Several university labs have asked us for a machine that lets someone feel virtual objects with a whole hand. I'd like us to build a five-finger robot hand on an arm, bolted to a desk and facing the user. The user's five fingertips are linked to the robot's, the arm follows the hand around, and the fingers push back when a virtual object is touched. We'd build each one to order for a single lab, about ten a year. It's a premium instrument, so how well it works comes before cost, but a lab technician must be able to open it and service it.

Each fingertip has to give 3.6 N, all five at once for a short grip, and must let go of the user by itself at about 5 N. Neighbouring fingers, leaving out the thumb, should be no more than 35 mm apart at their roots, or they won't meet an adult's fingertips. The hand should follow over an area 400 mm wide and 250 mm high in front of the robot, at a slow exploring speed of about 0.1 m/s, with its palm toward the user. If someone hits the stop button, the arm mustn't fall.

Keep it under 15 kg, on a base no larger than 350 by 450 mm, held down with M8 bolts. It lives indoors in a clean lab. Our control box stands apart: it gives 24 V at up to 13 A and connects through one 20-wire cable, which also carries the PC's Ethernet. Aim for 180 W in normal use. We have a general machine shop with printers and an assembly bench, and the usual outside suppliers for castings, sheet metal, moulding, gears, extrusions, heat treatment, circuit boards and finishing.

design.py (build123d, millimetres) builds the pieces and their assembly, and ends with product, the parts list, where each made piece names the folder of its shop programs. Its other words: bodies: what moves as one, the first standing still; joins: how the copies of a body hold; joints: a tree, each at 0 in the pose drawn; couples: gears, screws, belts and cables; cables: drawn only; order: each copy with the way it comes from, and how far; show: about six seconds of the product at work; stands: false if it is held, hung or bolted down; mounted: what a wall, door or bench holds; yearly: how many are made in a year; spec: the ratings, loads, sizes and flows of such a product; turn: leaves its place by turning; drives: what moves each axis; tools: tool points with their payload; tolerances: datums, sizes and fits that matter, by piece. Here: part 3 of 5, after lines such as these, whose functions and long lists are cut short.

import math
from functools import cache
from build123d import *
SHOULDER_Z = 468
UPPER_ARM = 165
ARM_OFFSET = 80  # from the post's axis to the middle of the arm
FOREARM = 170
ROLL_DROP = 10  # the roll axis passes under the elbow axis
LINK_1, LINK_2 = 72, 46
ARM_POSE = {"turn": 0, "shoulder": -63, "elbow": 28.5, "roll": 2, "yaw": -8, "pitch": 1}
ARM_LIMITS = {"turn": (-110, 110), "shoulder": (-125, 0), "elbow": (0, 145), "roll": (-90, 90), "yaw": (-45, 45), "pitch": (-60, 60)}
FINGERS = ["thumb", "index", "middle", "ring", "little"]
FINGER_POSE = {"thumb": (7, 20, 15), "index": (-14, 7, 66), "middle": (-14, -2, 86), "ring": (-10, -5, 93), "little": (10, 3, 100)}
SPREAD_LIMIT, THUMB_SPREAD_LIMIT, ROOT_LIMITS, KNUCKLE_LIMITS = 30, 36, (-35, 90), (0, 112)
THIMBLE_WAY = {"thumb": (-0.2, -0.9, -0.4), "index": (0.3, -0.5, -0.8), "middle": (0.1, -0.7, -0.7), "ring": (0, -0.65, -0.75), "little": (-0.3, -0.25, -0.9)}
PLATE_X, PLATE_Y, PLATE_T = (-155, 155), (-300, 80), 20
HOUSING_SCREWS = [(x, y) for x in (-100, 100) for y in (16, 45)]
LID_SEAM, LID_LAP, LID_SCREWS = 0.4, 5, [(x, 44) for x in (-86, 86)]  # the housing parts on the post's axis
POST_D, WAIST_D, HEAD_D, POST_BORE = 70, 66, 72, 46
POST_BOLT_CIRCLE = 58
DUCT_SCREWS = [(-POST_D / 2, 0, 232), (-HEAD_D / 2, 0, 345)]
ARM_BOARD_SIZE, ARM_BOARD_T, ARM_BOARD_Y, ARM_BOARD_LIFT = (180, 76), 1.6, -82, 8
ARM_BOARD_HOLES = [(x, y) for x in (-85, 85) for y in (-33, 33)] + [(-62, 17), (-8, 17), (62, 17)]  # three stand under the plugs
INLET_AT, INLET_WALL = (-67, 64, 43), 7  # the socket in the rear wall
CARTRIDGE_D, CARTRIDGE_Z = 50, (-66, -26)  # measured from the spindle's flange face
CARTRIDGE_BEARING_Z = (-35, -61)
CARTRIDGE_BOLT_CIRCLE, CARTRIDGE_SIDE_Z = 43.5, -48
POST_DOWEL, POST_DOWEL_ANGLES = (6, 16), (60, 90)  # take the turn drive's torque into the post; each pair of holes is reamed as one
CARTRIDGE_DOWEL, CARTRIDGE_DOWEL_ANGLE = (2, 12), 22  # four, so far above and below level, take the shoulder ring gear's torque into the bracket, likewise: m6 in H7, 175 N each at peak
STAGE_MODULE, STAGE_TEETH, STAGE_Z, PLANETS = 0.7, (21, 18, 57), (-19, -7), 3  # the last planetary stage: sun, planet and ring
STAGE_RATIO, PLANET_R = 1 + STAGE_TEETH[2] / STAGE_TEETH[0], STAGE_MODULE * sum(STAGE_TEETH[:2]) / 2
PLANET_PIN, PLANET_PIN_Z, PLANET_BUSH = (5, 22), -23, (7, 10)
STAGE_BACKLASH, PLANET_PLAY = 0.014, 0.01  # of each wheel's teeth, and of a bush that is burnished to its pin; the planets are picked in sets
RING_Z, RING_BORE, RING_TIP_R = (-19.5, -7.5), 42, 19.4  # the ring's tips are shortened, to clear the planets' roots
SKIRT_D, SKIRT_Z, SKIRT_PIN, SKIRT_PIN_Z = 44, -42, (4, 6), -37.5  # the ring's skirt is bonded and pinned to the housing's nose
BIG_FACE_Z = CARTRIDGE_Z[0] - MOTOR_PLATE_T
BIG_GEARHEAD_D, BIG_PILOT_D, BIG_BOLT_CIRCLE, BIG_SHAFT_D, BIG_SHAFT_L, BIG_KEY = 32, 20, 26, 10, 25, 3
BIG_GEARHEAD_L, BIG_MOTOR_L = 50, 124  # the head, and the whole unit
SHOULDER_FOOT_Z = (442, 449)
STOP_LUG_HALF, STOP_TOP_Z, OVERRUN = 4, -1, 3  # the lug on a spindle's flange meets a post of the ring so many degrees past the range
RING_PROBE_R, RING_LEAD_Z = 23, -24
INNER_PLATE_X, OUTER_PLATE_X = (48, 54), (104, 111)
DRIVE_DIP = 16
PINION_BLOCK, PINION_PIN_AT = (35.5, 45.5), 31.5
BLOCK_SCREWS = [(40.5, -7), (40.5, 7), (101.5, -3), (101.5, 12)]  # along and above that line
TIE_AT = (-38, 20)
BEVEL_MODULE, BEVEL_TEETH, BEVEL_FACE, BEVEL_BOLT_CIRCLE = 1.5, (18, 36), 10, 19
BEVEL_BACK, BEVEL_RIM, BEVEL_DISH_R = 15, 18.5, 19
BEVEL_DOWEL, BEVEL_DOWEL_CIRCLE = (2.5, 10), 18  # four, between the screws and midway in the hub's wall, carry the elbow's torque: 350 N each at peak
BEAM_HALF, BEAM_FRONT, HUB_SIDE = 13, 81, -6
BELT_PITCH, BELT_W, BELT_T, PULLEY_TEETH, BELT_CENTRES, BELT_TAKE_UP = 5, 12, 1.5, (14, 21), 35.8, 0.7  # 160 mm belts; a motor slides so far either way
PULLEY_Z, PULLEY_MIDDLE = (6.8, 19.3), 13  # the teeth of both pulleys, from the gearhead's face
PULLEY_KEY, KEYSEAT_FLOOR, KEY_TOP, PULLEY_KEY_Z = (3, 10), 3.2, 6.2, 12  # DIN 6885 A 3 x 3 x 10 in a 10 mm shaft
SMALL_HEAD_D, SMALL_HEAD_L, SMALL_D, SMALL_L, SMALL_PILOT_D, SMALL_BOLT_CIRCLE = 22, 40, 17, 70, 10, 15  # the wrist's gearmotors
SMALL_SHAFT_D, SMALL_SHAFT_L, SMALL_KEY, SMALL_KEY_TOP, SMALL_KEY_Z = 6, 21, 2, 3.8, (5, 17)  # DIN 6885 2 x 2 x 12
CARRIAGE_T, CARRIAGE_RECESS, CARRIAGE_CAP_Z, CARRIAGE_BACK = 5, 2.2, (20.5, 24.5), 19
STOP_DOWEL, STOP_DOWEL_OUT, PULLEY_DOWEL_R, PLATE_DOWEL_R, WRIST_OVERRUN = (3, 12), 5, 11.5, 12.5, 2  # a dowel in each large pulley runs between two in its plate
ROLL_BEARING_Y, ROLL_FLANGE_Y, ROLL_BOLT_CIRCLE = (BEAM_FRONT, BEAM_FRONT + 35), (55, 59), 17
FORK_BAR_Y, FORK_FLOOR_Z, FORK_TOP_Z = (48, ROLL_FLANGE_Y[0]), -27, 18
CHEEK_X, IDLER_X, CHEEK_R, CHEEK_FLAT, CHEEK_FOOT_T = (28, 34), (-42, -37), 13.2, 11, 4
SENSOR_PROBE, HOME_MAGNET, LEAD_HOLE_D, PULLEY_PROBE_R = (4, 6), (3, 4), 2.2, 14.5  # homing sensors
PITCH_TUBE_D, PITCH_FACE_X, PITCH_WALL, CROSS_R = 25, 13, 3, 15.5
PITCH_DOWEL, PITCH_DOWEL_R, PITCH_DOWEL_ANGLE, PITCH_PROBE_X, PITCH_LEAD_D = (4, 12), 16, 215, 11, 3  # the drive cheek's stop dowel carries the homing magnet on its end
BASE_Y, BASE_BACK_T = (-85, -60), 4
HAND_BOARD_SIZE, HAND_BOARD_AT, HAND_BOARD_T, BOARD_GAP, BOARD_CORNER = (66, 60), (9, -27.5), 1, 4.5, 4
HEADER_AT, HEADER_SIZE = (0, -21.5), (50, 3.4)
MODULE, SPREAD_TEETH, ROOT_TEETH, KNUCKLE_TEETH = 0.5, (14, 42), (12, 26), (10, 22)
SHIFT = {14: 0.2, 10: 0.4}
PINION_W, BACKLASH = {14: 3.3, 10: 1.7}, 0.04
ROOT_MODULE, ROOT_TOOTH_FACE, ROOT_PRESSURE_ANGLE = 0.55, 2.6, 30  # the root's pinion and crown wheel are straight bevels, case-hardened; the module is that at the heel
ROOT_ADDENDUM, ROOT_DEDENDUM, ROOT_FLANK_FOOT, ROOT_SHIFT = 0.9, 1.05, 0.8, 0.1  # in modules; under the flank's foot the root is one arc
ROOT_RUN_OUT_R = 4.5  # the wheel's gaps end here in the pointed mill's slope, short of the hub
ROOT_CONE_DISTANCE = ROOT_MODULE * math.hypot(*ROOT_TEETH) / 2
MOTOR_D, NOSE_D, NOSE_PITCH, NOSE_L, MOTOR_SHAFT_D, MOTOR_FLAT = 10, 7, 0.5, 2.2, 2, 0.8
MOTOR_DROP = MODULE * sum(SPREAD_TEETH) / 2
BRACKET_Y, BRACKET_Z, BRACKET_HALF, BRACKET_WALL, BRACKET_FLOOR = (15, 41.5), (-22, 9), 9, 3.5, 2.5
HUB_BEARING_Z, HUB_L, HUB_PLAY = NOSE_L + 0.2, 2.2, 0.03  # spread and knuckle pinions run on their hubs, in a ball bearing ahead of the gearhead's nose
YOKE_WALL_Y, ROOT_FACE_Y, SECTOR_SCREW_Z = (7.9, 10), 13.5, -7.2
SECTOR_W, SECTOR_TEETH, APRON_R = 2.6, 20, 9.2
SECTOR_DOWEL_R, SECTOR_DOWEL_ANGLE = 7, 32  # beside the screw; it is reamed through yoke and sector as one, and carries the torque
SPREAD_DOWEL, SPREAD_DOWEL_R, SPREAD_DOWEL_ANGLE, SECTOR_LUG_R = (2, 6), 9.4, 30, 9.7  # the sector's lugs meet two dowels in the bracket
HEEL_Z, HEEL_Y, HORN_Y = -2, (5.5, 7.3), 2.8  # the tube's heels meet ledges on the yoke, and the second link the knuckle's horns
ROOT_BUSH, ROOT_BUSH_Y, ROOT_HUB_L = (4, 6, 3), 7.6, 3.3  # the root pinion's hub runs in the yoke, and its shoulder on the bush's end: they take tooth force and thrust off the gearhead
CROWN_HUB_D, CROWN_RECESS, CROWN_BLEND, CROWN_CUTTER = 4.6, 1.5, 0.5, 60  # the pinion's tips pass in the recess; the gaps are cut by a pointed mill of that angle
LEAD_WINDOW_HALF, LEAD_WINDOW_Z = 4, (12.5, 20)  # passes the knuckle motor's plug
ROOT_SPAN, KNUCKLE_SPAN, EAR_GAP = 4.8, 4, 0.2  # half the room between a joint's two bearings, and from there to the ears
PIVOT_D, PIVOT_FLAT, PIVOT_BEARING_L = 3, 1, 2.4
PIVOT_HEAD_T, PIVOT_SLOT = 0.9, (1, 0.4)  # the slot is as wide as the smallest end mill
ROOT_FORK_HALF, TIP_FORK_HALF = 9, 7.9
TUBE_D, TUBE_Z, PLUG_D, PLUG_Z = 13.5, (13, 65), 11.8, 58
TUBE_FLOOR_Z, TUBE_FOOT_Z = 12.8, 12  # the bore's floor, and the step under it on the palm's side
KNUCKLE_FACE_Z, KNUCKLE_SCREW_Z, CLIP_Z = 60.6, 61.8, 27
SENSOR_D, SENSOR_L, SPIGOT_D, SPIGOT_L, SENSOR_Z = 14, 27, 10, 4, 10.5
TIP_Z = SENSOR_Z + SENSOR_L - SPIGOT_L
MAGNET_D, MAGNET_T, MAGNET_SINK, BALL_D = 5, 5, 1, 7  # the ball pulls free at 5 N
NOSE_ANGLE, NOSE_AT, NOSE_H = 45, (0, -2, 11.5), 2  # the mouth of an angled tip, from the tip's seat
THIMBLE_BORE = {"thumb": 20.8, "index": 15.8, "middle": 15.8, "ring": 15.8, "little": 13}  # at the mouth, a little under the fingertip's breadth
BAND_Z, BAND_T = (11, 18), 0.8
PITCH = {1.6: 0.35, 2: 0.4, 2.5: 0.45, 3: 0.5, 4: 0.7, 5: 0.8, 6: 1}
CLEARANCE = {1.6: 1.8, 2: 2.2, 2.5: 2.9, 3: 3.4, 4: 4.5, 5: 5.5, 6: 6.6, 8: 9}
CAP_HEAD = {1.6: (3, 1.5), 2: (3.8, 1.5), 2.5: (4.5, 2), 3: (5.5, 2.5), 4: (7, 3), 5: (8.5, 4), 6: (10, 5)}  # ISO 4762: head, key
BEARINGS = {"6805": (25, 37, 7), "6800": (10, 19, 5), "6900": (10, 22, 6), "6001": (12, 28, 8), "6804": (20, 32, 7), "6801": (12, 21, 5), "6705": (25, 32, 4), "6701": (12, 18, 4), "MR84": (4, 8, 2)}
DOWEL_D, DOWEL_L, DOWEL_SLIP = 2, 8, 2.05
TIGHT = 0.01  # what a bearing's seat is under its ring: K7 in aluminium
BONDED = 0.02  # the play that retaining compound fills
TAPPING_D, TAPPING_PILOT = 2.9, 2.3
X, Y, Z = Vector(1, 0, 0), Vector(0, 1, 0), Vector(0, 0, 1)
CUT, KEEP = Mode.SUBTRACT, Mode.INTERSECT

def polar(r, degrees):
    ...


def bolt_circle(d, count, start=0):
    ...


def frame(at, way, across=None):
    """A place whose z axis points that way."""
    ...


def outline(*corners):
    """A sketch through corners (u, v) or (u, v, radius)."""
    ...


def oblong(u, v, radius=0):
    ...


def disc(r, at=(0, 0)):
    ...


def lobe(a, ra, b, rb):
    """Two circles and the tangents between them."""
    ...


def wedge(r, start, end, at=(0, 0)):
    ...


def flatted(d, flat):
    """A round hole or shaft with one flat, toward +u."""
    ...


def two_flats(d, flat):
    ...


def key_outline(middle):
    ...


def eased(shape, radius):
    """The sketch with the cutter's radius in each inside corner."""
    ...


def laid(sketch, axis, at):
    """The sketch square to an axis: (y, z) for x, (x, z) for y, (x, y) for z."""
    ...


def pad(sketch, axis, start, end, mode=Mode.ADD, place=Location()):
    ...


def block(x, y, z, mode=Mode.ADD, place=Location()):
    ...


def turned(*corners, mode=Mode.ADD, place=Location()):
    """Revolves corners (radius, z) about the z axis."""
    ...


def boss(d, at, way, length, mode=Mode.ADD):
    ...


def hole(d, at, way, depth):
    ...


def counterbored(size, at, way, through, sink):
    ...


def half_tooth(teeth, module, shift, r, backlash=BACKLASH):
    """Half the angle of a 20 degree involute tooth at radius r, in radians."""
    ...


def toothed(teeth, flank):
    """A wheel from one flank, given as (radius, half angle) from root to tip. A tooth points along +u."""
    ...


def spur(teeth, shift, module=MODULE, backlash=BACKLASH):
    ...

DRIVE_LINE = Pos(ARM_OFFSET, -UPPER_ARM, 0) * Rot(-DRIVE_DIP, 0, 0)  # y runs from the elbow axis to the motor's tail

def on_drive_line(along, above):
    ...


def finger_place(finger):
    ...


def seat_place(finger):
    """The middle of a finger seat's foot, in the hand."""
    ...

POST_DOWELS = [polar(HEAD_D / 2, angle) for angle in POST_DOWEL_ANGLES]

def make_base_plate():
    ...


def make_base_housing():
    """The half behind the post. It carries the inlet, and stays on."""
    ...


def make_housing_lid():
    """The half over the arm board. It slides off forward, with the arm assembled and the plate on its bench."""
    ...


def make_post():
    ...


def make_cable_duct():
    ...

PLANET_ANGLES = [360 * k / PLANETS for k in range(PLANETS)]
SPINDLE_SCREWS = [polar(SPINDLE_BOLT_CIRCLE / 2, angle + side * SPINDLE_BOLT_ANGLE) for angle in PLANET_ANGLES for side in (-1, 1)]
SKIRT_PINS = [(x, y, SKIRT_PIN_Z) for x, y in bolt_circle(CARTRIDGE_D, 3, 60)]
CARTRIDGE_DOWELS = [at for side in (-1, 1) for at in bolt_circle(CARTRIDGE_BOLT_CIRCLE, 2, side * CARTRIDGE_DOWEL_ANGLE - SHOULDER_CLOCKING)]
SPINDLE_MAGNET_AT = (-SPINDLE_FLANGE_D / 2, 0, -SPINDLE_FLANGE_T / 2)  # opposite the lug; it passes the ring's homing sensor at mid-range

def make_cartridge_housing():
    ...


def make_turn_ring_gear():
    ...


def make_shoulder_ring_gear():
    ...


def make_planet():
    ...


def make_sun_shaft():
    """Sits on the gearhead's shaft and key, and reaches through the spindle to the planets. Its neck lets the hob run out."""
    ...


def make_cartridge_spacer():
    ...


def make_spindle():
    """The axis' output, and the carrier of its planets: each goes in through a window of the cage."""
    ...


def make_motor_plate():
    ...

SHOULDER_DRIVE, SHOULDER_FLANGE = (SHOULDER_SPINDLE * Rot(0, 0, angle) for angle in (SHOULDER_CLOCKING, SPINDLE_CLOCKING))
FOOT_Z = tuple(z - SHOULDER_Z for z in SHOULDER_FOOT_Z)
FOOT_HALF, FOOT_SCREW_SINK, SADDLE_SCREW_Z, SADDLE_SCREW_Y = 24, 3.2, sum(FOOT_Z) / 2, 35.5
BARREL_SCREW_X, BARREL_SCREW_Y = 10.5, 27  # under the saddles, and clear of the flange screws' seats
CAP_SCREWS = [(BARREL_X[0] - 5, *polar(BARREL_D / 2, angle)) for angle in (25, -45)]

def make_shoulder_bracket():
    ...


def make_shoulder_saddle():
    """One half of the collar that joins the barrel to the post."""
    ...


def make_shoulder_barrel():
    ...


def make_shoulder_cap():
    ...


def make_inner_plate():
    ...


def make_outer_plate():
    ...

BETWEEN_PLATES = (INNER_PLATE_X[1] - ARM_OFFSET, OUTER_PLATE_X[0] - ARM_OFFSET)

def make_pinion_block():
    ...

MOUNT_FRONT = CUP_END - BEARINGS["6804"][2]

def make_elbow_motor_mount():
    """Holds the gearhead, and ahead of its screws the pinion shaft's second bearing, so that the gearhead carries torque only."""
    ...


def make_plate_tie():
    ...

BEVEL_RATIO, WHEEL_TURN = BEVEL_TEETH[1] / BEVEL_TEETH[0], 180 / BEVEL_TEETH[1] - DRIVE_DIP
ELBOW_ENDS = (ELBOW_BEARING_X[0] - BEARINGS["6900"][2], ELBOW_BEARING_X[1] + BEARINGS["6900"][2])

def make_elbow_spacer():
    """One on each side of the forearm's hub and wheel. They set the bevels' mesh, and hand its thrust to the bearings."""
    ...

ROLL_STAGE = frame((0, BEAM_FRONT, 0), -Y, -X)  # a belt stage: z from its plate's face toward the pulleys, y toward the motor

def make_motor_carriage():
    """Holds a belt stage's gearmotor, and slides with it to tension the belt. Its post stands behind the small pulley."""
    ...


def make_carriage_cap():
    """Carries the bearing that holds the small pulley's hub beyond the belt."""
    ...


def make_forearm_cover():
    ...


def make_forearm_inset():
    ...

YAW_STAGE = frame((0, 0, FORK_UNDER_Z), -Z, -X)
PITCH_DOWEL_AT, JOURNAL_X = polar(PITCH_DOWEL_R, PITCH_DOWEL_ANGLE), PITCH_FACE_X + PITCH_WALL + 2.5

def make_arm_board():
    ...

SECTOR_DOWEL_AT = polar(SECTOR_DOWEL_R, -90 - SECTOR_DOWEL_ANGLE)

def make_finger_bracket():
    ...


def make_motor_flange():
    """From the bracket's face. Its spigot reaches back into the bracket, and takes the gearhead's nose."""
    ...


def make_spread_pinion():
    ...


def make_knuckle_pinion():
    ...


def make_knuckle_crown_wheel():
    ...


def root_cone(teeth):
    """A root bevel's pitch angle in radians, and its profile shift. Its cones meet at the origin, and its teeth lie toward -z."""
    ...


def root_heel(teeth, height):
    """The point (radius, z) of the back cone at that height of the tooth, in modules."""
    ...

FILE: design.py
def root_rim(teeth, back):
    """A root bevel's blank as corners (radius, z): the back face's edge, the foot of the back cone, and the tips at heel and toe."""
    foot, tip = root_heel(teeth, -ROOT_DEDENDUM - 0.2), root_heel(teeth, ROOT_ADDENDUM)
    return [(foot[0], -back), foot, tip, tuple(v * (1 - ROOT_TOOTH_FACE / ROOT_CONE_DISTANCE) for v in tip)]


def root_gap(teeth, share=1):
    """A section of the gap toward +x, at that share of the cone distance: two spherical involutes and a round root."""
    (cone, shift), pressure = root_cone(teeth), math.radians(ROOT_PRESSURE_ANGLE)
    base, way = math.asin(math.sin(cone) * math.cos(pressure)), Vector(math.sin(cone), 0, -math.cos(cone))
    plane = Plane(origin=way * share * ROOT_CONE_DISTANCE, x_dir=Y, z_dir=way)
    unwound = lambda angle: math.acos(math.cos(angle) / math.cos(base)) / math.sin(base) - math.acos(math.tan(base) / math.tan(angle))
    at_pitch = (math.pi / 2 - 2 * shift * math.tan(pressure) + BACKLASH / ROOT_MODULE) / teeth

    def on_flank(height, side):
        r, z = root_heel(teeth, height)
        ray = Vector(*polar(r, side * math.degrees(at_pitch + unwound(math.atan2(r, -z)) - unwound(cone))), z)
        return tuple(plane.to_local_coords(ray * share * ROOT_CONE_DISTANCE / ray.dot(way)))[:2]

    heights = [(ROOT_ADDENDUM + 0.3 + ROOT_FLANK_FOOT) * (k / 6) ** 2 - ROOT_FLANK_FOOT for k in range(7)]
    left, right = ([on_flank(height, side) for height in heights] for side in (-1, 1))
    with BuildSketch(plane) as section:
        with BuildLine():
            Spline(*left)
            Spline(*right)
            ThreePointArc(left[0], (0, share * ROOT_MODULE * (shift - ROOT_DEDENDUM)), right[0])
            Line(left[-1], right[-1])
        make_face()
    return section.sketch


def root_gap_solid(teeth):
    with BuildPart() as gap:
        loft([root_gap(teeth, share) for share in (0.45, 1.1)], ruled=True)
    return gap.part


def make_root_pinion():
    """A tooth points along +x."""
    teeth, r, end = ROOT_TEETH[0], (ROOT_BUSH[0] - HUB_PLAY) / 2, -ROOT_BUSH_Y - ROOT_HUB_L
    rim, gap = root_rim(teeth, ROOT_BUSH_Y), root_gap_solid(teeth)
    toe = rim[-1][1]
    with BuildPart() as part:
        turned((0, end), (r - 0.3, end), (r, end + 0.3), (r, -ROOT_BUSH_Y), *rim, (0, toe))
        with PolarLocations(0, teeth, 180 / teeth):
            add(gap, mode=CUT)
        pad(flatted(MOTOR_SHAFT_D + 0.02, MOTOR_FLAT + 0.01), "z", end, toe, CUT)
    return part.part


def make_root_crown_wheel():
    """Its hub spaces the joint's two bearings, and its web backs the teeth at their toes. The pinion's axis lies along +x, in a gap."""
    teeth, hub = ROOT_TEETH[1], CROWN_HUB_D / 2
    rim, gap = root_rim(teeth, ROOT_SPAN), root_gap_solid(teeth)
    toe, (r, z) = rim[-1][1], root_heel(teeth, -ROOT_DEDENDUM)
    run_out = lambda at: (ROOT_RUN_OUT_R - (at - z * ROOT_RUN_OUT_R / r) * math.tan(math.radians(CROWN_CUTTER / 2)), at)
    with BuildPart() as part:
        turned((0, -ROOT_SPAN), *rim, (hub, toe), (hub, ROOT_SPAN), (0, ROOT_SPAN))
        with PolarLocations(0, teeth):
            add(gap, mode=CUT)
        turned((0, toe), run_out(toe), run_out(toe - 1), (0, toe - 1))
        pad(two_flats(PIVOT_D + BONDED, PIVOT_FLAT + BONDED / 2), "z", -ROOT_SPAN, ROOT_SPAN, CUT)
    return part.part


SECTOR_HUB_L = BRACKET_Y[0] - 0.8 - YOKE_WALL_Y[1]

def sector(limit):
    """A tooth points along +x; the gap half a pitch from it meets the pinion when the finger is straight."""
    teeth = SPREAD_TEETH[1]
    middle, half = 180 / teeth, 180 * SECTOR_TEETH / teeth
    lug = SPREAD_DOWEL_ANGLE + limit + OVERRUN + math.degrees(math.asin(SPREAD_DOWEL[0] / 2 / SPREAD_DOWEL_R))
    blank = wedge(14, middle - half, middle + half) + disc(6.2)
    with BuildPart() as part:
        pad(spur(teeth, -SHIFT[SPREAD_TEETH[0]]) & blank, "z", 0, SECTOR_W)
        pad(eased(disc(SECTOR_LUG_R) - wedge(20, middle - lug, middle + lug) + disc(5.9), 1.6) & blank, "z", SECTOR_W, SECTOR_HUB_L - 0.2)
        boss(11.4, (0, 0, 0), Z, SECTOR_HUB_L)
        hole(MOTOR_D + 0.05, (0, 0, 0), Z, SECTOR_HUB_L)
        hole(1.6, (*polar(-SECTOR_SCREW_Z, middle), 0), Z, SECTOR_W)
        hole(SPREAD_DOWEL[0], (*polar(SECTOR_DOWEL_R, middle + SECTOR_DOWEL_ANGLE), 0), Z, SECTOR_W)
    return part.part


def make_sector():
    return sector(SPREAD_LIMIT)


def make_thumb_sector():
    return sector(THUMB_SPREAD_LIMIT)


def make_yoke():
    front, back = YOKE_WALL_Y
    inside, outside = ROOT_SPAN + EAR_GAP, ROOT_SPAN + 1.6
    with BuildPart() as part:
        pad(outline((-5, -5.5, 3), (back, -5.5), (back, 5.5), (-5, 5.5, 4.5)), "x", -outside, outside)
        block((-inside, inside), (-6, front), (-6, 6), CUT)
        pad(disc(APRON_R) & oblong((-outside, outside), (-20, 0)), "y", front, back)
        boss(MOTOR_D, (0, back, 0), Y, ROOT_FACE_Y - back)
        for x in ((-ROOT_FORK_HALF, -outside), (outside, ROOT_FORK_HALF)):
            pad(outline((HEEL_Y[0], HEEL_Z), (back, HEEL_Z), (back, 3), (HEEL_Y[0], HEEL_Z + 1)), "x", *x)
        hole(NOSE_D, (0, ROOT_FACE_Y, 0), -Y, NOSE_L + 0.3)  # M7 x 0.5, for the gearhead's nose
        hole(NOSE_D - NOSE_PITCH, (0, ROOT_FACE_Y, 0), -Y, NOSE_L + 0.3 + 2 * NOSE_PITCH)
        hole(ROOT_BUSH[1] - TIGHT, (0, front, 0), Y, ROOT_FACE_Y - front)
        hole(6 - TIGHT, (-outside, 0, 0), X, 2 * outside)
        hole(CLEARANCE[1.6], (0, front, SECTOR_SCREW_Z), Y, back - front)
        pad(disc(SPREAD_DOWEL[0] / 2, SECTOR_DOWEL_AT), "y", front, back, CUT)
    return part.part


def pivot_holes(half, across):
    pad(two_flats(PIVOT_D + 0.02, PIVOT_FLAT + 0.01), "z", -half, half, CUT, frame((0, 0, 0), -X, across))


def make_finger_tube():
    low, high = TUBE_Z
    h, inside = ROOT_FORK_HALF, ROOT_SPAN + PIVOT_BEARING_L
    with BuildPart() as part:
        heel = outline((0, HEEL_Z), (HEEL_Y[1], HEEL_Z, 0.4), (HEEL_Y[1] - 1.3, -4.1, 1.5), (0, -4.4))
        pad(eased(disc(4.5) + Rot(0, 0, -ROOT_LIMITS[1] - OVERRUN) * heel, 1.6), "x", -h, h)
        block((-h, h), (-4.5, 4.5), (0, low))
        block((-inside, inside), (-5, 5), (-10, low - 2.5), CUT)
        boss(TUBE_D, (0, 0, low), Z, high - low)
        pad(eased(oblong((-inside, inside), (-4.5, 0)) + (disc(TUBE_D / 2) & oblong((-h, h), (-h, 0))), 3.1), "z", TUBE_FOOT_Z, low)
        hole(MOTOR_D + 0.2, (0, 0, high), -Z, high - TUBE_FLOOR_Z)
        hole(PLUG_D + 0.05, (0, 0, high), -Z, high - PLUG_Z + 0.5)
        pivot_holes(h, Y)
        pad(oblong((-LEAD_WINDOW_HALF, LEAD_WINDOW_HALF), LEAD_WINDOW_Z, 1.6), "y", -1, TUBE_D, CUT)  # the lead goes down the bore ahead of its motor, and out here
        hole(1.6, (-TUBE_D, 0, CLIP_Z), X, 2 * TUBE_D)
        hole(CLEARANCE[1.6], (0, 0, KNUCKLE_SCREW_Z), X, TUBE_D)
    return part.part


def make_cable_clip():
    r = TUBE_D / 2
    with BuildPart() as part:
        with BuildSketch(mode=Mode.PRIVATE) as strap:
            add(outline((-r - 1, -2.5), (r + 1, -2.5), (r + 1, 4, 4), (2.5, r + 3.5, 2.5), (-2.5, r + 3.5, 2.5), (-r - 1, 4, 4)))
            add(disc(r), mode=CUT)
            add(oblong((-r, r), (-3, 0)), mode=CUT)
            add(lobe((0, 0), 1.6, (0, r + 0.8), 1.6), mode=CUT)
        pad(strap.sketch, "z", -2.5, 2.5)
        hole(CLEARANCE[1.6], (-TUBE_D, 0, 0), X, 2 * TUBE_D)
    return part.part


def make_knuckle():
    inside, outside, top = KNUCKLE_SPAN + EAR_GAP, KNUCKLE_SPAN + 1.6, TUBE_Z[1]
    lean = math.radians(OVERRUN - KNUCKLE_LIMITS[0])
    horn = lambda y: (y, LINK_1 + (SENSOR_Z - y * math.sin(lean)) / math.cos(lean))
    with BuildPart() as part:
        boss(TUBE_D, (0, 0, top), Z, 20)
        pad(outline((-7, top), (7, top), horn(7), horn(HORN_Y), (1, LINK_1 + 4.8, 1.6), (-2, LINK_1 + 4.8, 3), (-7, LINK_1 - 2.5)), "x", -outside, outside, KEEP)
        block((-inside, inside), (-8, 8), (top, top + 20), CUT)
        boss(PLUG_D, (0, 0, PLUG_Z), Z, top - PLUG_Z)
        hole(MOTOR_D + 0.1, (0, 0, PLUG_Z), Z, KNUCKLE_FACE_Z - PLUG_Z)
        hole(NOSE_D, (0, 0, PLUG_Z), Z, top - PLUG_Z)  # M7 x 0.5, for the gearhead's nose
        hole(BEARINGS["MR84"][1] + BONDED, (0, 0, KNUCKLE_FACE_Z + HUB_BEARING_Z), Z, BEARINGS["MR84"][2])
        hole(6 - TIGHT, (-outside, 0, LINK_1), X, 2 * outside)
        hole(1.6, (0, 0, KNUCKLE_SCREW_Z), X, TUBE_D)
    return part.part


def make_tip_fork():
    """From the knuckle's axis."""
    h, inside, top = TIP_FORK_HALF, KNUCKLE_SPAN + PIVOT_BEARING_L, SENSOR_Z + SPIGOT_L
    with BuildPart() as part:
        pad(disc(3.75), "x", -h, h)
        block((-h, h), (-3.75, 3.75), (0, SENSOR_Z))
        block((-inside, inside), (-5, 5), (-5, SENSOR_Z), CUT)
        pad(eased(disc(SENSOR_D / 2) + oblong((-h, h), (-3.75, 3.75)), 2.1), "z", SENSOR_Z, top)
        hole(SPIGOT_D + 0.02, (0, 0, SENSOR_Z), Z, SPIGOT_L)
        pivot_holes(h, -Z)
        hole(CLEARANCE[1.6], (-h, 0, top - SPIGOT_L / 2), X, 2 * h)
    return part.part


def cross_shaft(half):
    r = PIVOT_D / 2
    with BuildPart() as part:
        turned((0, -half - PIVOT_HEAD_T), (2.2, -half - PIVOT_HEAD_T), (2.6, -half - 0.5), (2.6, -half), (r, -half), (r, half - 0.6), (r - 0.1, half - 0.5), (0.75, half - 0.5), (0.75, half + 0.5), (1, half + 0.5),
               (1, half + 2.1), (0.7, half + 2.4), (0, half + 2.4))
        for x in ((-2, -PIVOT_FLAT), (PIVOT_FLAT, 2)):
            block(x, (-2, 2), (-half, half), CUT)
        block((-PIVOT_SLOT[0] / 2, PIVOT_SLOT[0] / 2), (-3, 3), (-half - PIVOT_HEAD_T, PIVOT_SLOT[1] - half - PIVOT_HEAD_T), CUT)
    return part.part


def make_root_shaft():
    return cross_shaft(ROOT_FORK_HALF)


def make_knuckle_shaft():
    return cross_shaft(TIP_FORK_HALF)


TIP_SCREW_X = SENSOR_D / 2 - 0.8
NOSE = Pos(NOSE_AT) * Rot(NOSE_ANGLE, 0, 0)
STRAIGHT_MOUTH = Pos(0, 0, LINK_2 - TIP_Z)


def tip_features(mouth):
    hole(SPIGOT_D + 0.02, (0, 0, 0), Z, SPIGOT_L + 0.2)
    hole(MAGNET_D + 0.1, mouth.position, mouth.position - (mouth * Pos(Z)).position, MAGNET_T + MAGNET_SINK)
    for side in (-1, 1):
        counterbored(1.6, (side * SENSOR_D / 2, 0, SPIGOT_L / 2), -side * X, 3, SENSOR_D / 2 - TIP_SCREW_X)


def make_straight_tip():
    with BuildPart() as part:
        turned((0, 0), (SENSOR_D / 2, 0), (SENSOR_D / 2, SPIGOT_L), (3.5, LINK_2 - TIP_Z), (0, LINK_2 - TIP_Z))
        tip_features(STRAIGHT_MOUTH)
    return part.part


def make_angled_tip():
    with BuildPart() as part:
        boss(SENSOR_D, (0, 0, 0), Z, 14)
        for x in ((-8, -4), (4, 8)):
            block(x, (-8, 8), (5.2, 15), CUT)
        block((-9, 9), (-12, 12), (-NOSE_H, 10), CUT, NOSE)
        pad(disc(3.6), "z", -NOSE_H, 0, place=NOSE)
        tip_features(NOSE)
    return part.part


def thimble_ball(finger):
    """The ball's centre, under the pad of the operator's finger, and far enough out for the ball joint's whole swing."""
    return 0, -THIMBLE_BORE[finger] / 2 - 4.7, 2


def band_seat(finger):
    return THIMBLE_BORE[finger] + 2.1


def thimble(finger):
    """Opens toward +z, and is slit so that it springs over the operator's fingertip; a rubber band draws it shut."""
    r, ball = THIMBLE_BORE[finger] / 2, thimble_ball(finger)
    with BuildPart() as part:
        turned((0, -5), (r + 0.9, -5, min(r, 8)), (r + 1.4, 20), (r, 20), (r - 0.7, -3.4, min(r, 8) - 1.6), (0, -3.4))
        pad(disc(r + 3) - disc(band_seat(finger) / 2), "z", *BAND_Z, CUT)
        for angle in (45, 135):
            pad(lobe((0, 6), 1.2, (0, 24), 2.2), "y", -15, 15, CUT, Rot(0, 0, angle))
        boss(5, (0, 0.3 - r, ball[2]), -Y, 2.6)
        with Locations(ball):
            Sphere(BALL_D / 2 + 0.03, mode=CUT)
    return part.part


def make_thumb_thimble():
    return thimble("thumb")


def make_thimble():
    return thimble("middle")


def make_little_thimble():
    return thimble("little")


# ================================================================ bought parts
def cap_screw(size, length):
    head, key = CAP_HEAD[size]
    with BuildPart() as part:
        turned((0, -length), (size / 2, -length), (size / 2, 0), (head / 2, 0), (head / 2, size), (0, size))
        with BuildSketch(Plane.XY.offset(size)):
            RegularPolygon(key / 2, 6, major_radius=False)
        extrude(amount=-0.55 * size, mode=CUT)
    return part.part


def countersunk_screw(size, length):
    with BuildPart() as part:
        turned((0, -length), (size / 2, -length), (size / 2, -0.62 * size), (1.12 * size, 0), (0, 0))
    return part.part


def button_screw(size, length):
    with BuildPart() as part:
        turned((0, -length), (size / 2, -length), (size / 2, 0), (0.95 * size, 0), (0.95 * size, 0.15 * size), (0.5 * size, 0.55 * size), (0, 0.55 * size))
        with BuildSketch(Plane.XY.offset(0.55 * size)):
            RegularPolygon(size / 3, 6, major_radius=False)
        extrude(amount=-0.35 * size, mode=CUT)
    return part.part


def set_screw(size, length):
    with BuildPart() as part:
        boss(size, (0, 0, 0), -Z, length)
    return part.part


def tapping_screw(length):
    with BuildPart() as part:
        turned((0, -length), (TAPPING_D / 2, 2.3 - length), (TAPPING_D / 2, 0), (2.75, 0), (2.75, 1.4), (1.8, 2.4), (0, 2.4))
    return part.part


def turned_ring(bore, outside, start, end):
    with BuildPart() as part:
        turned((bore / 2, start), (outside / 2, start), (outside / 2, end), (bore / 2, end))
    return part.part


def ring(bore, outside, width):
    return turned_ring(bore, outside, 0, width)


def rod(d, length):
    with BuildPart() as part:
        boss(d, (0, 0, 0), Z, length)
    return part.part


def make_post_dowel():
    """ISO 8735: it is drawn out by its M4 thread."""
    with BuildPart() as part:
        add(rod(*POST_DOWEL))
        hole(4 - PITCH[4], (0, 0, 0), Z, 8)
    return part.part


def make_inlet_socket():
    with BuildPart() as part:
        turned((0, -18), (8, -18), (8, -12), (10, -12), (10, 0), (13, 0), (13, 2), (10.5, 2), (10.5, 11), (9, 11), (9, 3), (0, 3))
    return part.part


def make_header():
    with BuildPart() as part:
        pad(oblong(*[(-s / 2, s / 2) for s in HEADER_SIZE]), "z", 0, BOARD_GAP)
    return part.part


def race(bore, outside, width):
    with BuildPart() as part:
        add(ring(bore, outside, width))
        chamfer(part.edges().filter_by(GeomType.CIRCLE), 0.25)
    return part.part


def bearing_rings(name):
    """The inner ring, and the outer ring with its balls and shields."""
    bore, outside, width = BEARINGS[name]
    split = bore + 0.32 * (outside - bore)
    return race(bore, split, width), race(split + 0.5, outside, width)


def flanged_ring(bore, outside, width, flange, lip):
    with BuildPart() as part:
        turned((bore / 2, -lip), (flange / 2, -lip), (flange / 2, 0), (outside / 2, 0), (outside / 2, width - lip), (bore / 2, width - lip))
    return part.part


def make_nut():
    with BuildPart() as part:
        with BuildSketch():
            RegularPolygon(2, 6, major_radius=False)
            Circle(1, mode=CUT)
        extrude(amount=1.6)
    return part.part


def circlip(groove, back, lug, thickness):
    """To DIN 471: the groove's diameter, the ring's width at its back, and the height of its two lugs."""
    with BuildPart() as part:
        pad(disc(groove / 2 + 0.75 * back, (-0.25 * back, 0)), "z", 0, thickness)
        pad(disc(groove / 2 + lug) & oblong((0, groove), (-lug - 0.5, lug + 0.5)), "z", 0, thickness)
        hole(groove, (0, 0, 0), Z, thickness)
        block((0, groove), (-0.5, 0.5), (0, thickness), CUT)
        for side in (-1, 1):
            hole(0.45 * lug, (groove / 2 + 0.4 * lug, side * (0.5 + lug / 2), 0), Z, thickness)
    return part.part


def make_big_gearmotor():
    """Planetary head, 30 mm brushless motor, power-off brake and encoder, behind the face at z = 0."""
    r, gearhead, motor, brake = BIG_GEARHEAD_D / 2, BIG_GEARHEAD_L, BIG_GEARHEAD_L + 42, BIG_MOTOR_L - 12
    with BuildPart() as part:
        turned((0, -BIG_MOTOR_L), (14, -BIG_MOTOR_L), (14, -brake), (10, -brake), (10, -motor), (15, -motor), (15, -gearhead), (r, -gearhead), (r, 0), (BIG_PILOT_D / 2, 0), (BIG_PILOT_D / 2, 2), (0, 2))
        hole(BIG_SHAFT_D + 0.1, (0, 0, 2), -Z, 14)
        for x, y in bolt_circle(BIG_BOLT_CIRCLE, 6):
            hole(3, (x, y, 0), -Z, 7)
    return part.part


def make_big_output():
    with BuildPart() as part:
        boss(BIG_SHAFT_D, (0, 0, -11.9), Z, BIG_SHAFT_L + 11.9)
        block((0, BIG_SHAFT_D / 2 + 1.2), (-BIG_KEY / 2, BIG_KEY / 2), (9, BIG_SHAFT_L - 1))
    return part.part


def make_small_gearmotor():
    """Planetary head, 17 mm motor and encoder, behind the face at z = 0."""
    head, pilot = SMALL_HEAD_D / 2, SMALL_PILOT_D / 2
    with BuildPart() as part:
        turned((0, -SMALL_L), (8, -SMALL_L), (8, 6 - SMALL_L), (SMALL_D / 2, 6 - SMALL_L), (SMALL_D / 2, -SMALL_HEAD_L), (head, -SMALL_HEAD_L), (head, 0), (pilot, 0), (pilot, 1.5), (0, 1.5))
        hole(SMALL_SHAFT_D + 0.1, (0, 0, 1.5), -Z, 10.6)
        for x, y in bolt_circle(SMALL_BOLT_CIRCLE, 6):
            hole(2, (x, y, 0), -Z, 4)
    return part.part


def make_small_output():
    with BuildPart() as part:
        boss(SMALL_SHAFT_D, (0, 0, -9), Z, SMALL_SHAFT_L + 9)
        block((0, SMALL_KEY_TOP), (-SMALL_KEY / 2, SMALL_KEY / 2), SMALL_KEY_Z)
    return part.part


def motor_output(d, flat, length, start):
    with BuildPart() as part:
        boss(d, (0, 0, -1.5 * d), Z, length + 1.5 * d)
        block((flat, d), (-d, d), (start, length), CUT)
    return part.part


def finger_gearmotor(gearhead, length):
    r, motor = MOTOR_D / 2 - 0.01, length - 7
    with BuildPart() as part:
        turned((0, -length), (r - 0.1, -length), (r - 0.1, -motor), (r, -motor), (r, -gearhead - 0.4), (r - 0.3, -gearhead - 0.4), (r - 0.3, -gearhead), (r, -gearhead), (r, 0), (NOSE_D / 2, 0), (NOSE_D / 2, NOSE_L), (0, NOSE_L))
        hole(MOTOR_SHAFT_D + 0.06, (0, 0, NOSE_L), -Z, NOSE_L + 3.05)
    return part.part


def bevel_teeth(teeth, mate):
    """Straight bevel teeth whose cones meet at the origin, and the inner and outer corners of their rim."""
    cone = math.atan2(teeth, mate)
    distance, virtual = BEVEL_MODULE * math.hypot(teeth, mate) / 2, teeth / math.cos(cone)
    back = BEVEL_MODULE * virtual / 2
    corner = lambda height, f=1: (f * (distance * math.sin(cone) + height * math.cos(cone)), f * (distance * math.cos(cone) - height * math.sin(cone)))
    heights = [BEVEL_MODULE * k for k in (-1.2, -0.1, 1)]
    flank = lambda z: [(z * corner(h)[0] / corner(h)[1], (half_tooth(virtual, BEVEL_MODULE, 0, back + h) - 0.03 / back) / math.cos(cone)) for h in heights]
    inner = 1 - BEVEL_FACE / distance
    near, far = corner(heights[2], inner)[1] - 0.1, corner(-2 * BEVEL_MODULE)[1] + 0.1
    with BuildPart() as part:
        loft([laid(toothed(teeth, flank(z)), "z", z) for z in (near, far)], ruled=True)
        turned(corner(-2 * BEVEL_MODULE, inner), corner(1.05 * BEVEL_MODULE, inner), corner(1.05 * BEVEL_MODULE), corner(-2 * BEVEL_MODULE), mode=KEEP)
    return part.part, corner(-1.5 * BEVEL_MODULE, inner + 0.002), corner(-1.5 * BEVEL_MODULE, 0.998)


def make_bevel_pinion():
    teeth, inner, outer = bevel_teeth(*BEVEL_TEETH)
    end = PINION_BLOCK[0]
    with BuildPart() as part:
        add(teeth)
        turned((0, inner[1]), inner, outer, (outer[0], end - 1), (8, end - 1), (8, end), (0, end))
        hole(10, (0, 0, 0), Z, end)
        hole(4, (-12, 0, PINION_PIN_AT), X, 24)
    return part.part


def make_bevel_wheel():
    teeth, inner, outer = bevel_teeth(*BEVEL_TEETH[::-1])
    with BuildPart() as part:
        add(teeth)
        turned((5.01, -HUB_SIDE), (12.5, -HUB_SIDE), (12.5, inner[1]), inner, outer, (outer[0], BEVEL_RIM), (BEVEL_DISH_R + 2, BEVEL_RIM), (BEVEL_DISH_R, BEVEL_BACK), (5.01, BEVEL_BACK))
        for x, y in bolt_circle(BEVEL_BOLT_CIRCLE, 4, 45 + WHEEL_TURN):
            hole(CLEARANCE[3], (x, y, 0), Z, 16)
        for x, y in bolt_circle(BEVEL_DOWEL_CIRCLE, 4, WHEEL_TURN):
            hole(BEVEL_DOWEL[0] + 0.05, (x, y, -HUB_SIDE), Z, BEVEL_DOWEL[1] / 2 + 0.3)  # blind, so that the dowel is shut in
    return part.part


def pulley_radius(teeth):
    return teeth * BELT_PITCH / (2 * math.pi) - 0.57


def pulley_grooves(teeth):
    with Locations((0, 0, PULLEY_Z[0])), PolarLocations(pulley_radius(teeth) - 0.6, teeth, 180):
        Cylinder(1.5, PULLEY_Z[1] - PULLEY_Z[0], align=(Align.CENTER, Align.CENTER, Align.MIN), mode=CUT)


def make_small_pulley():
    """From the gearhead's face, with the flanges that guide the belt, and a hub for the bearing."""
    r, (low, high), hub, end = pulley_radius(PULLEY_TEETH[0]), PULLEY_Z, BEARINGS["6701"][0] / 2, CARRIAGE_CAP_Z[1]
    with BuildPart() as part:
        turned((0, low - 0.8), (r + 1.8, low - 0.8), (r + 1.8, low), (r, low), (r, high), (r + 1.8, high), (r + 1.8, high + 0.8), (hub, high + 0.8), (hub, end - 0.4), (hub - 0.4, end), (0, end))
        pulley_grooves(PULLEY_TEETH[0])
        hole(SMALL_SHAFT_D, (0, 0, 0), Z, end)
        block((0, SMALL_KEY_TOP + 0.2), (-SMALL_KEY / 2, SMALL_KEY / 2), (0, end), CUT)
        hole(3, (0, 0, PULLEY_MIDDLE), X, r)
    return part.part


def make_large_pulley():
    """From its plate's face, with a nose that reaches the bearing's inner ring. It has no flanges, and so slides into its belt."""
    r, (low, high) = pulley_radius(PULLEY_TEETH[1]), PULLEY_Z
    with BuildPart() as part:
        turned((5, 0), (6.4, 0), (6.4, 1), (8, 1), (8, low), (r, low), (r, high), (5, high))
        pulley_grooves(PULLEY_TEETH[1])
        block((-KEY_TOP - 0.2, 0), (-PULLEY_KEY[0] / 2, PULLEY_KEY[0] / 2), (0, high), CUT)
        hole(3, (0, 0, PULLEY_MIDDLE), -X, r)
        hole(STOP_DOWEL[0], (0, -PULLEY_DOWEL_R, low), Z, STOP_DOWEL[1] - STOP_DOWEL_OUT)
        hole(HOME_MAGNET[0] + 0.05, (0, PULLEY_DOWEL_R, low), Z, HOME_MAGNET[1])
    return part.part


def make_pulley_key():
    """In its pulley's place."""
    with BuildPart() as part:
        pad(key_outline(PULLEY_KEY_Z), "x", -KEY_TOP, -KEYSEAT_FLOOR)
    return part.part


def make_belt():
    """The belt's back, lying on the large pulley at the origin and the small one along +y."""
    (small, large), edge = map(pulley_radius, PULLEY_TEETH), (sum(PULLEY_Z) - BELT_W) / 2
    with BuildPart() as part:
        pad(lobe((0, 0), large + BELT_T, (0, BELT_CENTRES), small + BELT_T), "z", edge, edge + BELT_W)
        pad(lobe((0, 0), large, (0, BELT_CENTRES), small), "z", edge, edge + BELT_W, CUT)
    return part.part


def band(finger):
    """Stretched over its thimble, which it presses by 0.3 all round."""
    bore = band_seat(finger) - 0.6
    return turned_ring(bore, bore + 2 * BAND_T, *BAND_Z)


def make_force_sensor():
    with BuildPart() as part:
        boss(SPIGOT_D, (0, 0, 0), Z, SENSOR_L)
        boss(SENSOR_D, (0, 0, SPIGOT_L), Z, SENSOR_L - 2 * SPIGOT_L)
        for z in (SPIGOT_L / 2, SENSOR_L - SPIGOT_L / 2):
            for side in (-1, 1):
                hole(1.6, (side * SPIGOT_D / 2, 0, z), -side * X, 3.5)
    return part.part


def make_ball():
    with BuildPart() as part:
        Sphere(BALL_D / 2)
    return part.part


# ================================================================ where everything stands
SHOULDER = Pos(0, 0, SHOULDER_Z) * Rot(0, 0, ARM_POSE["turn"])
UPPER = SHOULDER * Rot(90 + ARM_POSE["shoulder"], 0, 0)
ELBOW = UPPER * Pos(ARM_OFFSET, -UPPER_ARM, 0)
FORE = ELBOW * Rot(-ARM_POSE["elbow"], 0, 0) * Pos(0, -FOREARM, -ROLL_DROP)
FORK = FORE * Rot(0, ARM_POSE["roll"], 0)
CROSS = FORK * Rot(0, 0, ARM_POSE["yaw"])
HAND = CROSS * Rot(ARM_POSE["pitch"], 0, 0)
ROOTS = [HAND * finger_place(f) for f in FINGERS]
YOKES = [root * Rot(0, FINGER_POSE[f][0], 0) for f, root in zip(FINGERS, ROOTS)]
TUBES = [yoke * Rot(FINGER_POSE[f][1], 0, 0) for f, yoke in zip(FINGERS, YOKES)]
TIPS = [tube * Pos(0, 0, LINK_1) * Rot(FINGER_POSE[f][2], 0, 0) for f, tube in zip(FINGERS, TUBES)]
ANGLED = [f in ("thumb", "little") for f in FINGERS]
MOUTHS = [tip * Pos(0, 0, TIP_Z) * (NOSE if angled else STRAIGHT_MOUTH) for tip, angled in zip(TIPS, ANGLED)]
BALLS = [mouth * Pos(0, 0, BALL_D / 2 - MAGNET_SINK) for mouth in MOUTHS]
TURN_DRIVE = Pos(0, 0, SHOULDER_FOOT_Z[0])
CARTRIDGES = [TURN_DRIVE, SHOULDER * SHOULDER_DRIVE]
SPINDLES = [SHOULDER * Pos(0, 0, FOOT_Z[0]), UPPER * SHOULDER_FLANGE]
SPINDLE_ANGLES = [ARM_POSE[joint] - sum(ARM_LIMITS[joint]) / 2 for joint in ("turn", "shoulder")]
PLANET_RATIO = -STAGE_TEETH[2] / STAGE_TEETH[1]
SUNS = [place * Rot(0, 0, STAGE_RATIO * angle) for place, angle in zip(CARTRIDGES, SPINDLE_ANGLES)]
PLANET_AXES = [place * Rot(0, 0, at) * Pos(PLANET_R, 0, 0) * Rot(0, 0, 180 / STAGE_TEETH[1] + PLANET_RATIO * angle) for place, angle in zip(SPINDLES, SPINDLE_ANGLES) for at in PLANET_ANGLES]
DRIVE = UPPER * DRIVE_LINE
PINION_SHAFT = DRIVE * frame((0, 0, 0), Y, -X) * Rot(0, 0, -BEVEL_RATIO * ARM_POSE["elbow"])
ELBOW_HUB = FORE * Pos(0, FOREARM, ROLL_DROP)
ELBOW_SHAFT = ELBOW_HUB * frame((0, 0, 0), X, Z)
ROLL_SHAFT = FORK * frame((0, 0, 0), Y, X)
PITCH_TUBE = CROSS * frame((0, 0, 0), X, Y)
BELT_STAGES, LARGE_PULLEYS = [FORE * ROLL_STAGE, FORK * YAW_STAGE], [FORK * ROLL_STAGE, CROSS * YAW_STAGE]
CARRIAGES = [place * Pos(0, BELT_CENTRES, 0) for place in BELT_STAGES]
PITCH_MOTOR, PITCH_OUTPUT = PITCH_TUBE * Pos(0, 0, PITCH_FACE_X), HAND * frame((PITCH_FACE_X, 0, 0), X, Z)
BEARINGS_6805 = [place * Pos(0, 0, z) for place in CARTRIDGES for z in CARTRIDGE_BEARING_Z]
PINION_BEARING, CUP_BEARING = (DRIVE * frame((0, along, 0), Y) for along in (PINION_BLOCK[0], MOUNT_FRONT))
ELBOW_BEARINGS = [ELBOW * frame((ELBOW_ENDS[0], 0, 0), X), ELBOW * frame((ELBOW_ENDS[1], 0, 0), -X)]
BEARINGS_6800 = [*[FORE * frame((0, y, 0), Y) for y in ROLL_BEARING_Y], FORK * frame((0, 0, FORK_FLOOR_Z), -Z), FORK * Pos(0, 0, FORK_TOP_Z)]
DRIVE_BEARING, IDLER_BEARING = PITCH_TUBE * Pos(0, 0, CHEEK_X[0] - 6), PITCH_TUBE * Pos(0, 0, IDLER_X[1] - BEARINGS["6705"][2])
FOREARM_SIDES = [FORE, FORE * Rot(0, 180, 0)]
HAND_BOARDS = [HAND * frame((HAND_BOARD_AT[0], BASE_Y[1] - BASE_BACK_T - BOARD_GAP - k * (BOARD_GAP + HAND_BOARD_T), HAND_BOARD_AT[1]), -Y, X) for k in range(3)]
ARM_BOARD = Pos(0, ARM_BOARD_Y, PLATE_T + ARM_BOARD_LIFT)
SEATS = [HAND * seat_place(f) for f in FINGERS]

SPREAD_RATIO, ROOT_RATIO, KNUCKLE_RATIO = (large / small for small, large in (SPREAD_TEETH, ROOT_TEETH, KNUCKLE_TEETH))
FLANGES = [root * frame((0, BRACKET_Y[0], -MOTOR_DROP), -Y, Z) for root in ROOTS]
SPREAD_MOTORS = [place * Pos(0, 0, -NOSE_L) for place in FLANGES]
ROOT_MOTORS = [yoke * frame((0, ROOT_FACE_Y, 0), -Y, X) for yoke in YOKES]
KNUCKLE_MOTORS = [tube * Pos(0, 0, KNUCKLE_FACE_Z) for tube in TUBES]
SPREAD_ROTORS, ROOT_ROTORS, KNUCKLE_ROTORS = ([motor * Rot(0, 0, ratio * FINGER_POSE[f][k]) for f, motor in zip(FINGERS, motors)]
                                              for k, (motors, ratio) in enumerate(((SPREAD_MOTORS, SPREAD_RATIO), (ROOT_MOTORS, ROOT_RATIO), (KNUCKLE_MOTORS, KNUCKLE_RATIO))))
ROOT_PIVOTS = [tube * frame((0, 0, 0), -X, Y) for tube in TUBES]
KNUCKLE_PIVOTS = [tip * frame((0, 0, 0), -X, -Z) for tip in TIPS]
SPREAD_BEARINGS = [root * frame((0, y, 0), way) for root in ROOTS for y, way in zip(BRACKET_Y, (Y, -Y))]
PIVOT_BEARINGS = [place * frame((side * (span + 1.6), 0, 0), -side * X) for yoke, tube in zip(YOKES, TUBES)
                  for place, span in ((yoke, ROOT_SPAN), (tube * Pos(0, 0, LINK_1), KNUCKLE_SPAN)) for side in (-1, 1)]

PITCH_STOP = HAND * frame((CHEEK_X[1], *PITCH_DOWEL_AT), -X)
HOME_SENSORS = [*[place * Pos(-RING_PROBE_R, 0, RING_Z[1]) for place in CARTRIDGES], ELBOW * frame((BETWEEN_PLATES[0], *polar(16.5, -DRIVE_DIP)), X),
                *[place * Pos(0, PULLEY_PROBE_R, 0) for place in BELT_STAGES], CROSS * frame((PITCH_PROBE_X, 0, -PITCH_DOWEL_R), X)]
HOME_MAGNETS = [*[place * frame(SPINDLE_MAGNET_AT, X) for place in SPINDLES], ELBOW_HUB * frame((-BEVEL_BACK, *polar(16.5, -DRIVE_DIP)), -X),
                *[place * Pos(0, PULLEY_DOWEL_R, PULLEY_Z[0]) for place in LARGE_PULLEYS], PITCH_STOP * Pos(0, 0, PITCH_DOWEL[1])]


def thimble_place(finger, ball):
    """Each thimble lies along the operator's finger, with its ball toward the robot's fingertip."""
    way, pad_side = Vector(THIMBLE_WAY[finger]).normalized(), ball.position - (ball * Pos(Z)).position
    return frame(ball.position, way, way.cross(pad_side)) * Pos(thimble_ball(finger)).inverse()


THIMBLES = [thimble_place(finger, ball) for finger, ball in zip(FINGERS, BALLS)]
SECTORS = [yoke * frame((0, YOKE_WALL_Y[1], 0), Y, -Z) * Rot(0, 0, -180 / SPREAD_TEETH[1]) for yoke in YOKES]


def screws(place, points, way):
    """Places for screws whose heads bear at these points and face that way."""
    return [place * frame(point, way) for point in points]


def level(points, z):
    return [(x, y, z) for x, y in points]


def side_on(x, points):
    return [(x, y, z) for y, z in points]


def face_on(y, points):
    return [(x, y, z) for x, z in points]

def both_sides(place, x, y, z):
    return [place * frame((side * x, y, z), side * X) for side in (-1, 1)]


if __name__ == "__main__":
    WORLD = Location()
    plate_screws = [on_drive_line(*at) for at in BLOCK_SCREWS] + [TIE_AT]
    m1x2, m1x3, m1x4, m1x5, m2x5, m2x6 = (cap_screw(*size) for size in ((1.6, 2.5), (1.6, 3), (1.6, 4), (1.6, 5), (2, 5), (2, 6)))
    button_m3 = button_screw(3, 8)
    m3x6, m3x8, m3x10, m3x12, m3x14, m3x16, m4x10, m4x12 = (cap_screw(*size) for size in ((3, 6), (3, 8), (3, 10), (3, 12), (3, 14), (3, 16), (4, 10), (4, 12)))
    m6x25, m2_5x20, sunk_m2, sunk_m3, sunk_m4 = cap_screw(6, 25), cap_screw(2.5, 20), countersunk_screw(2, 6), countersunk_screw(3, 8), countersunk_screw(4, 16)
    tap9, tap13, tap16, grub_m3 = tapping_screw(9.5), tapping_screw(13), tapping_screw(16), set_screw(3, 4)
    (inner_6805, outer_6805), (inner_6800, outer_6800), (inner_6900, outer_6900), (inner_6001, outer_6001), (inner_6804, outer_6804) = map(bearing_rings, ("6805", "6800", "6900", "6001", "6804"))
    (inner_6801, outer_6801), (inner_6705, outer_6705), (inner_6701, outer_6701), (inner_84, outer_84) = map(bearing_rings, ("6801", "6705", "6701", "MR84"))
    spread_inner, spread_outer = turned_ring(10, 11.6, -0.8, 3.2), flanged_ring(12.1, 15, 4, 16.5, 0.8)
    pivot_inner, pivot_outer = turned_ring(3, 4, -0.8, 1.6), flanged_ring(4.3, 6, 2, 7.2, 0.6)
    housing, spacer, spindle, saddle = make_cartridge_housing(), make_cartridge_spacer(), make_spindle(), make_shoulder_saddle()
    sun, planet, planet_pin, planet_bush, skirt_pin = make_sun_shaft(), make_planet(), rod(*PLANET_PIN), ring(PLANET_PIN[0] + PLANET_PLAY, *PLANET_BUSH), ring(2.4, *SKIRT_PIN)
    big_motor, big_output, small_motor, small_output = make_big_gearmotor(), make_big_output(), make_small_gearmotor(), make_small_output()
    carriage, carriage_cap, belt, elbow_spacer = make_motor_carriage(), make_carriage_cap(), make_belt(), make_elbow_spacer()
    large_pulley, small_pulley, key, clip_25, clip_10 = make_large_pulley(), make_small_pulley(), make_pulley_key(), circlip(23.9, 3, 4.4, 1.2), circlip(9.6, 1.8, 3.3, 1)
    forearm_cover, forearm_inset, probe, home_magnet, dowel = make_forearm_cover(), make_forearm_inset(), rod(*SENSOR_PROBE), rod(*HOME_MAGNET), rod(DOWEL_D, DOWEL_L)
    stop_dowel, spread_dowel, bevel_dowel, short_sunk_m3, root_bush = rod(*STOP_DOWEL), rod(*SPREAD_DOWEL), rod(*BEVEL_DOWEL), countersunk_screw(3, 6), ring(*ROOT_BUSH)
    post_dowel, cartridge_dowel = make_post_dowel(), rod(*CARTRIDGE_DOWEL)
    board_spacer, arm_spacer, header = ring(2.7, 4.5, BOARD_GAP), ring(3.2, 6, ARM_BOARD_LIFT), make_header()
    bracket, flange, yoke, finger_sector, tube, clip, knuckle, tip_fork = (make() for make in (make_finger_bracket, make_motor_flange, make_yoke, make_sector, make_finger_tube, make_cable_clip, make_knuckle, make_tip_fork))
    spread_pinion, root_pinion, knuckle_pinion, root_shaft, knuckle_shaft = (make() for make in (make_spread_pinion, make_root_pinion, make_knuckle_pinion, make_root_shaft, make_knuckle_shaft))
    root_crown, knuckle_crown, nut, sensor = make_root_crown_wheel(), make_knuckle_crown_wheel(), make_nut(), make_force_sensor()
    root_motor, root_output = finger_gearmotor(20.4, 52.5), motor_output(MOTOR_SHAFT_D, MOTOR_FLAT, 8.5, NOSE_L + 0.1)
    knuckle_motor, knuckle_output = finger_gearmotor(17, 47.5), motor_output(MOTOR_SHAFT_D, MOTOR_FLAT, 6.3, NOSE_L + 0.1)
    straight_tip, angled_tip, magnet, ball, finger_thimble, finger_band = make_straight_tip(), make_angled_tip(), rod(MAGNET_D, MAGNET_T), make_ball(), make_thimble(), band("middle")

    assembly = Compound(children=[
        WORLD * make_base_plate(),  # Base plate-1
        WORLD * make_post(),  # Post-1
        *[p * m6x25 for p in screws(WORLD, level(bolt_circle(POST_BOLT_CIRCLE, 6, 30), 7), -Z)],  # Post screw
        *[ARM_BOARD * Pos(x, y, -ARM_BOARD_LIFT) * arm_spacer for x, y in ARM_BOARD_HOLES],  # Arm board spacer
        ARM_BOARD * make_arm_board(),  # Arm board-1
        *[p * m3x16 for p in screws(ARM_BOARD, level(ARM_BOARD_HOLES, ARM_BOARD_T), Z)],  # Arm board screw
        WORLD * make_base_housing(),  # Base housing-1
        *[p * tap16 for p in screws(WORLD, level(HOUSING_SCREWS, 12), -Z)],  # Housing screw
        WORLD * make_housing_lid(),  # Housing lid-1
        *[p * tap13 for p in screws(WORLD, face_on(3, LID_SCREWS), Y)],  # Lid screw
        frame(INLET_AT, Y) * make_inlet_socket(),  # Inlet socket-1
        frame(INLET_AT, Y) * Pos(0, 0, -INLET_WALL - 3) * ring(20, 26, 3),  # Inlet nut-1
        WORLD * make_cable_duct(),  # Cable duct-1
        *[frame((x - 3, y, z), -X) * m3x8 for x, y, z in DUCT_SCREWS],  # Duct screw
        *[p * housing for p in CARTRIDGES],  # Cartridge housing
        *[p * outer_6805 for p in BEARINGS_6805],  # Spindle bearing outer
        *[p * inner_6805 for p in BEARINGS_6805],  # Spindle bearing inner
        *[p * Pos(0, 0, CARTRIDGE_BEARING_Z[1] + BEARINGS["6805"][2]) * spacer for p in CARTRIDGES],  # Cartridge spacer
        *[p * spindle for p in SPINDLES],  # Spindle
        *[p * Pos(0, 0, CARTRIDGE_BEARING_Z[1] - 1.2) * clip_25 for p in SPINDLES],  # Spindle circlip
        CARTRIDGES[0] * make_turn_ring_gear(),  # Turn ring gear-1
        CARTRIDGES[1] * make_shoulder_ring_gear(),  # Shoulder ring gear-1
        *[p * frame((x, y, z), (-x, -y, 0)) * Pos(0, 0, 0.2) * skirt_pin for p in CARTRIDGES for x, y, z in SKIRT_PINS],  # Skirt pin
        *[p * Pos(0, 0, STAGE_Z[0]) * planet for p in PLANET_AXES],  # Planet
        *[p * Pos(0, 0, (sum(STAGE_Z) - PLANET_BUSH[1]) / 2) * planet_bush for p in PLANET_AXES],  # Planet bush
        *[p * Pos(0, 0, PLANET_PIN_Z) * planet_pin for p in PLANET_AXES],  # Planet pin
        *[p * sun for p in SUNS],  # Sun shaft
        TURN_DRIVE * Pos(0, 0, BIG_FACE_Z) * make_motor_plate(),  # Motor plate-1
        *[p * Pos(0, 0, BIG_FACE_Z) * big_motor for p in CARTRIDGES],  # Shoulder gearmotor
        *[p * Pos(0, 0, BIG_FACE_Z) * big_output for p in SUNS],  # Shoulder gearmotor shaft
        *[p * m3x10 for c in CARTRIDGES for p in screws(c, level(bolt_circle(BIG_BOLT_CIRCLE, 6), BIG_FACE_Z + 4), Z)],  # Gearhead screw
        *[p * m3x10 for p in screws(TURN_DRIVE, level(bolt_circle(CARTRIDGE_BOLT_CIRCLE, 4), BIG_FACE_Z + 3), -Z)],  # Motor plate screw
        *[TURN_DRIVE * frame((x, y, CARTRIDGE_SIDE_Z), (x, y, 0)) * sunk_m4 for x, y in bolt_circle(HEAD_D - 0.1, 3)],  # Post head screw
        *[TURN_DRIVE * frame((x, y, CARTRIDGE_SIDE_Z), (-x, -y, 0)) * Pos(0, 0, 0.3) * post_dowel for x, y in POST_DOWELS],  # Post dowel
        SHOULDER * make_shoulder_bracket(),  # Shoulder bracket-1
        *[p * m4x10 for p in screws(SHOULDER, level(SPINDLE_SCREWS, FOOT_Z[1] - FOOT_SCREW_SINK), Z)],  # Turn flange screw
        *[p * m3x12 for p in screws(CARTRIDGES[1], level(bolt_circle(CARTRIDGE_BOLT_CIRCLE, 4), BIG_FACE_Z), -Z)],  # Cartridge screw
        *[CARTRIDGES[1] * Pos(x, y, CARTRIDGE_Z[0] - CARTRIDGE_DOWEL[1] / 2) * cartridge_dowel for x, y in CARTRIDGE_DOWELS],  # Cartridge dowel
        SHOULDER * make_shoulder_barrel(),  # Shoulder barrel-1
        *[SHOULDER * frame((BARREL_SCREW_X, side * BARREL_SCREW_Y, SADDLE_SCREW_Z), side * Y) * m3x8 for side in (-1, 1)],  # Barrel screw
        *[SHOULDER * Rot(0, 0, angle) * saddle for angle in (0, 180)],  # Shoulder saddle
        *[SHOULDER * frame((0, side * SADDLE_SCREW_Y, SADDLE_SCREW_Z), side * Y) * tap9 for side in (-1, 1)],  # Saddle screw
        SHOULDER * make_shoulder_cap(),  # Shoulder cap-1
        *[SHOULDER * frame((x, y, z), (0, y, z)) * tap9 for x, y, z in CAP_SCREWS],  # Cap screw
        UPPER * make_inner_plate(),  # Inner plate-1
        UPPER * make_outer_plate(),  # Outer plate-1
        *[p * m4x12 for p in screws(SPINDLES[1], level(SPINDLE_SCREWS, OUTER_PLATE_X[1] - OUTER_PLATE_X[0]), Z)],  # Shoulder flange screw
        DRIVE * make_pinion_block(),  # Pinion block-1
        DRIVE * make_elbow_motor_mount(),  # Elbow motor mount-1
        UPPER * frame((INNER_PLATE_X[1], *TIE_AT), X) * make_plate_tie(),  # Plate tie-1
        *[p * m3x8 for p in screws(UPPER, side_on(INNER_PLATE_X[0] + 3.2, plate_screws), -X) + screws(UPPER, side_on(OUTER_PLATE_X[1] - 3.2, plate_screws), X)],  # Plate screw
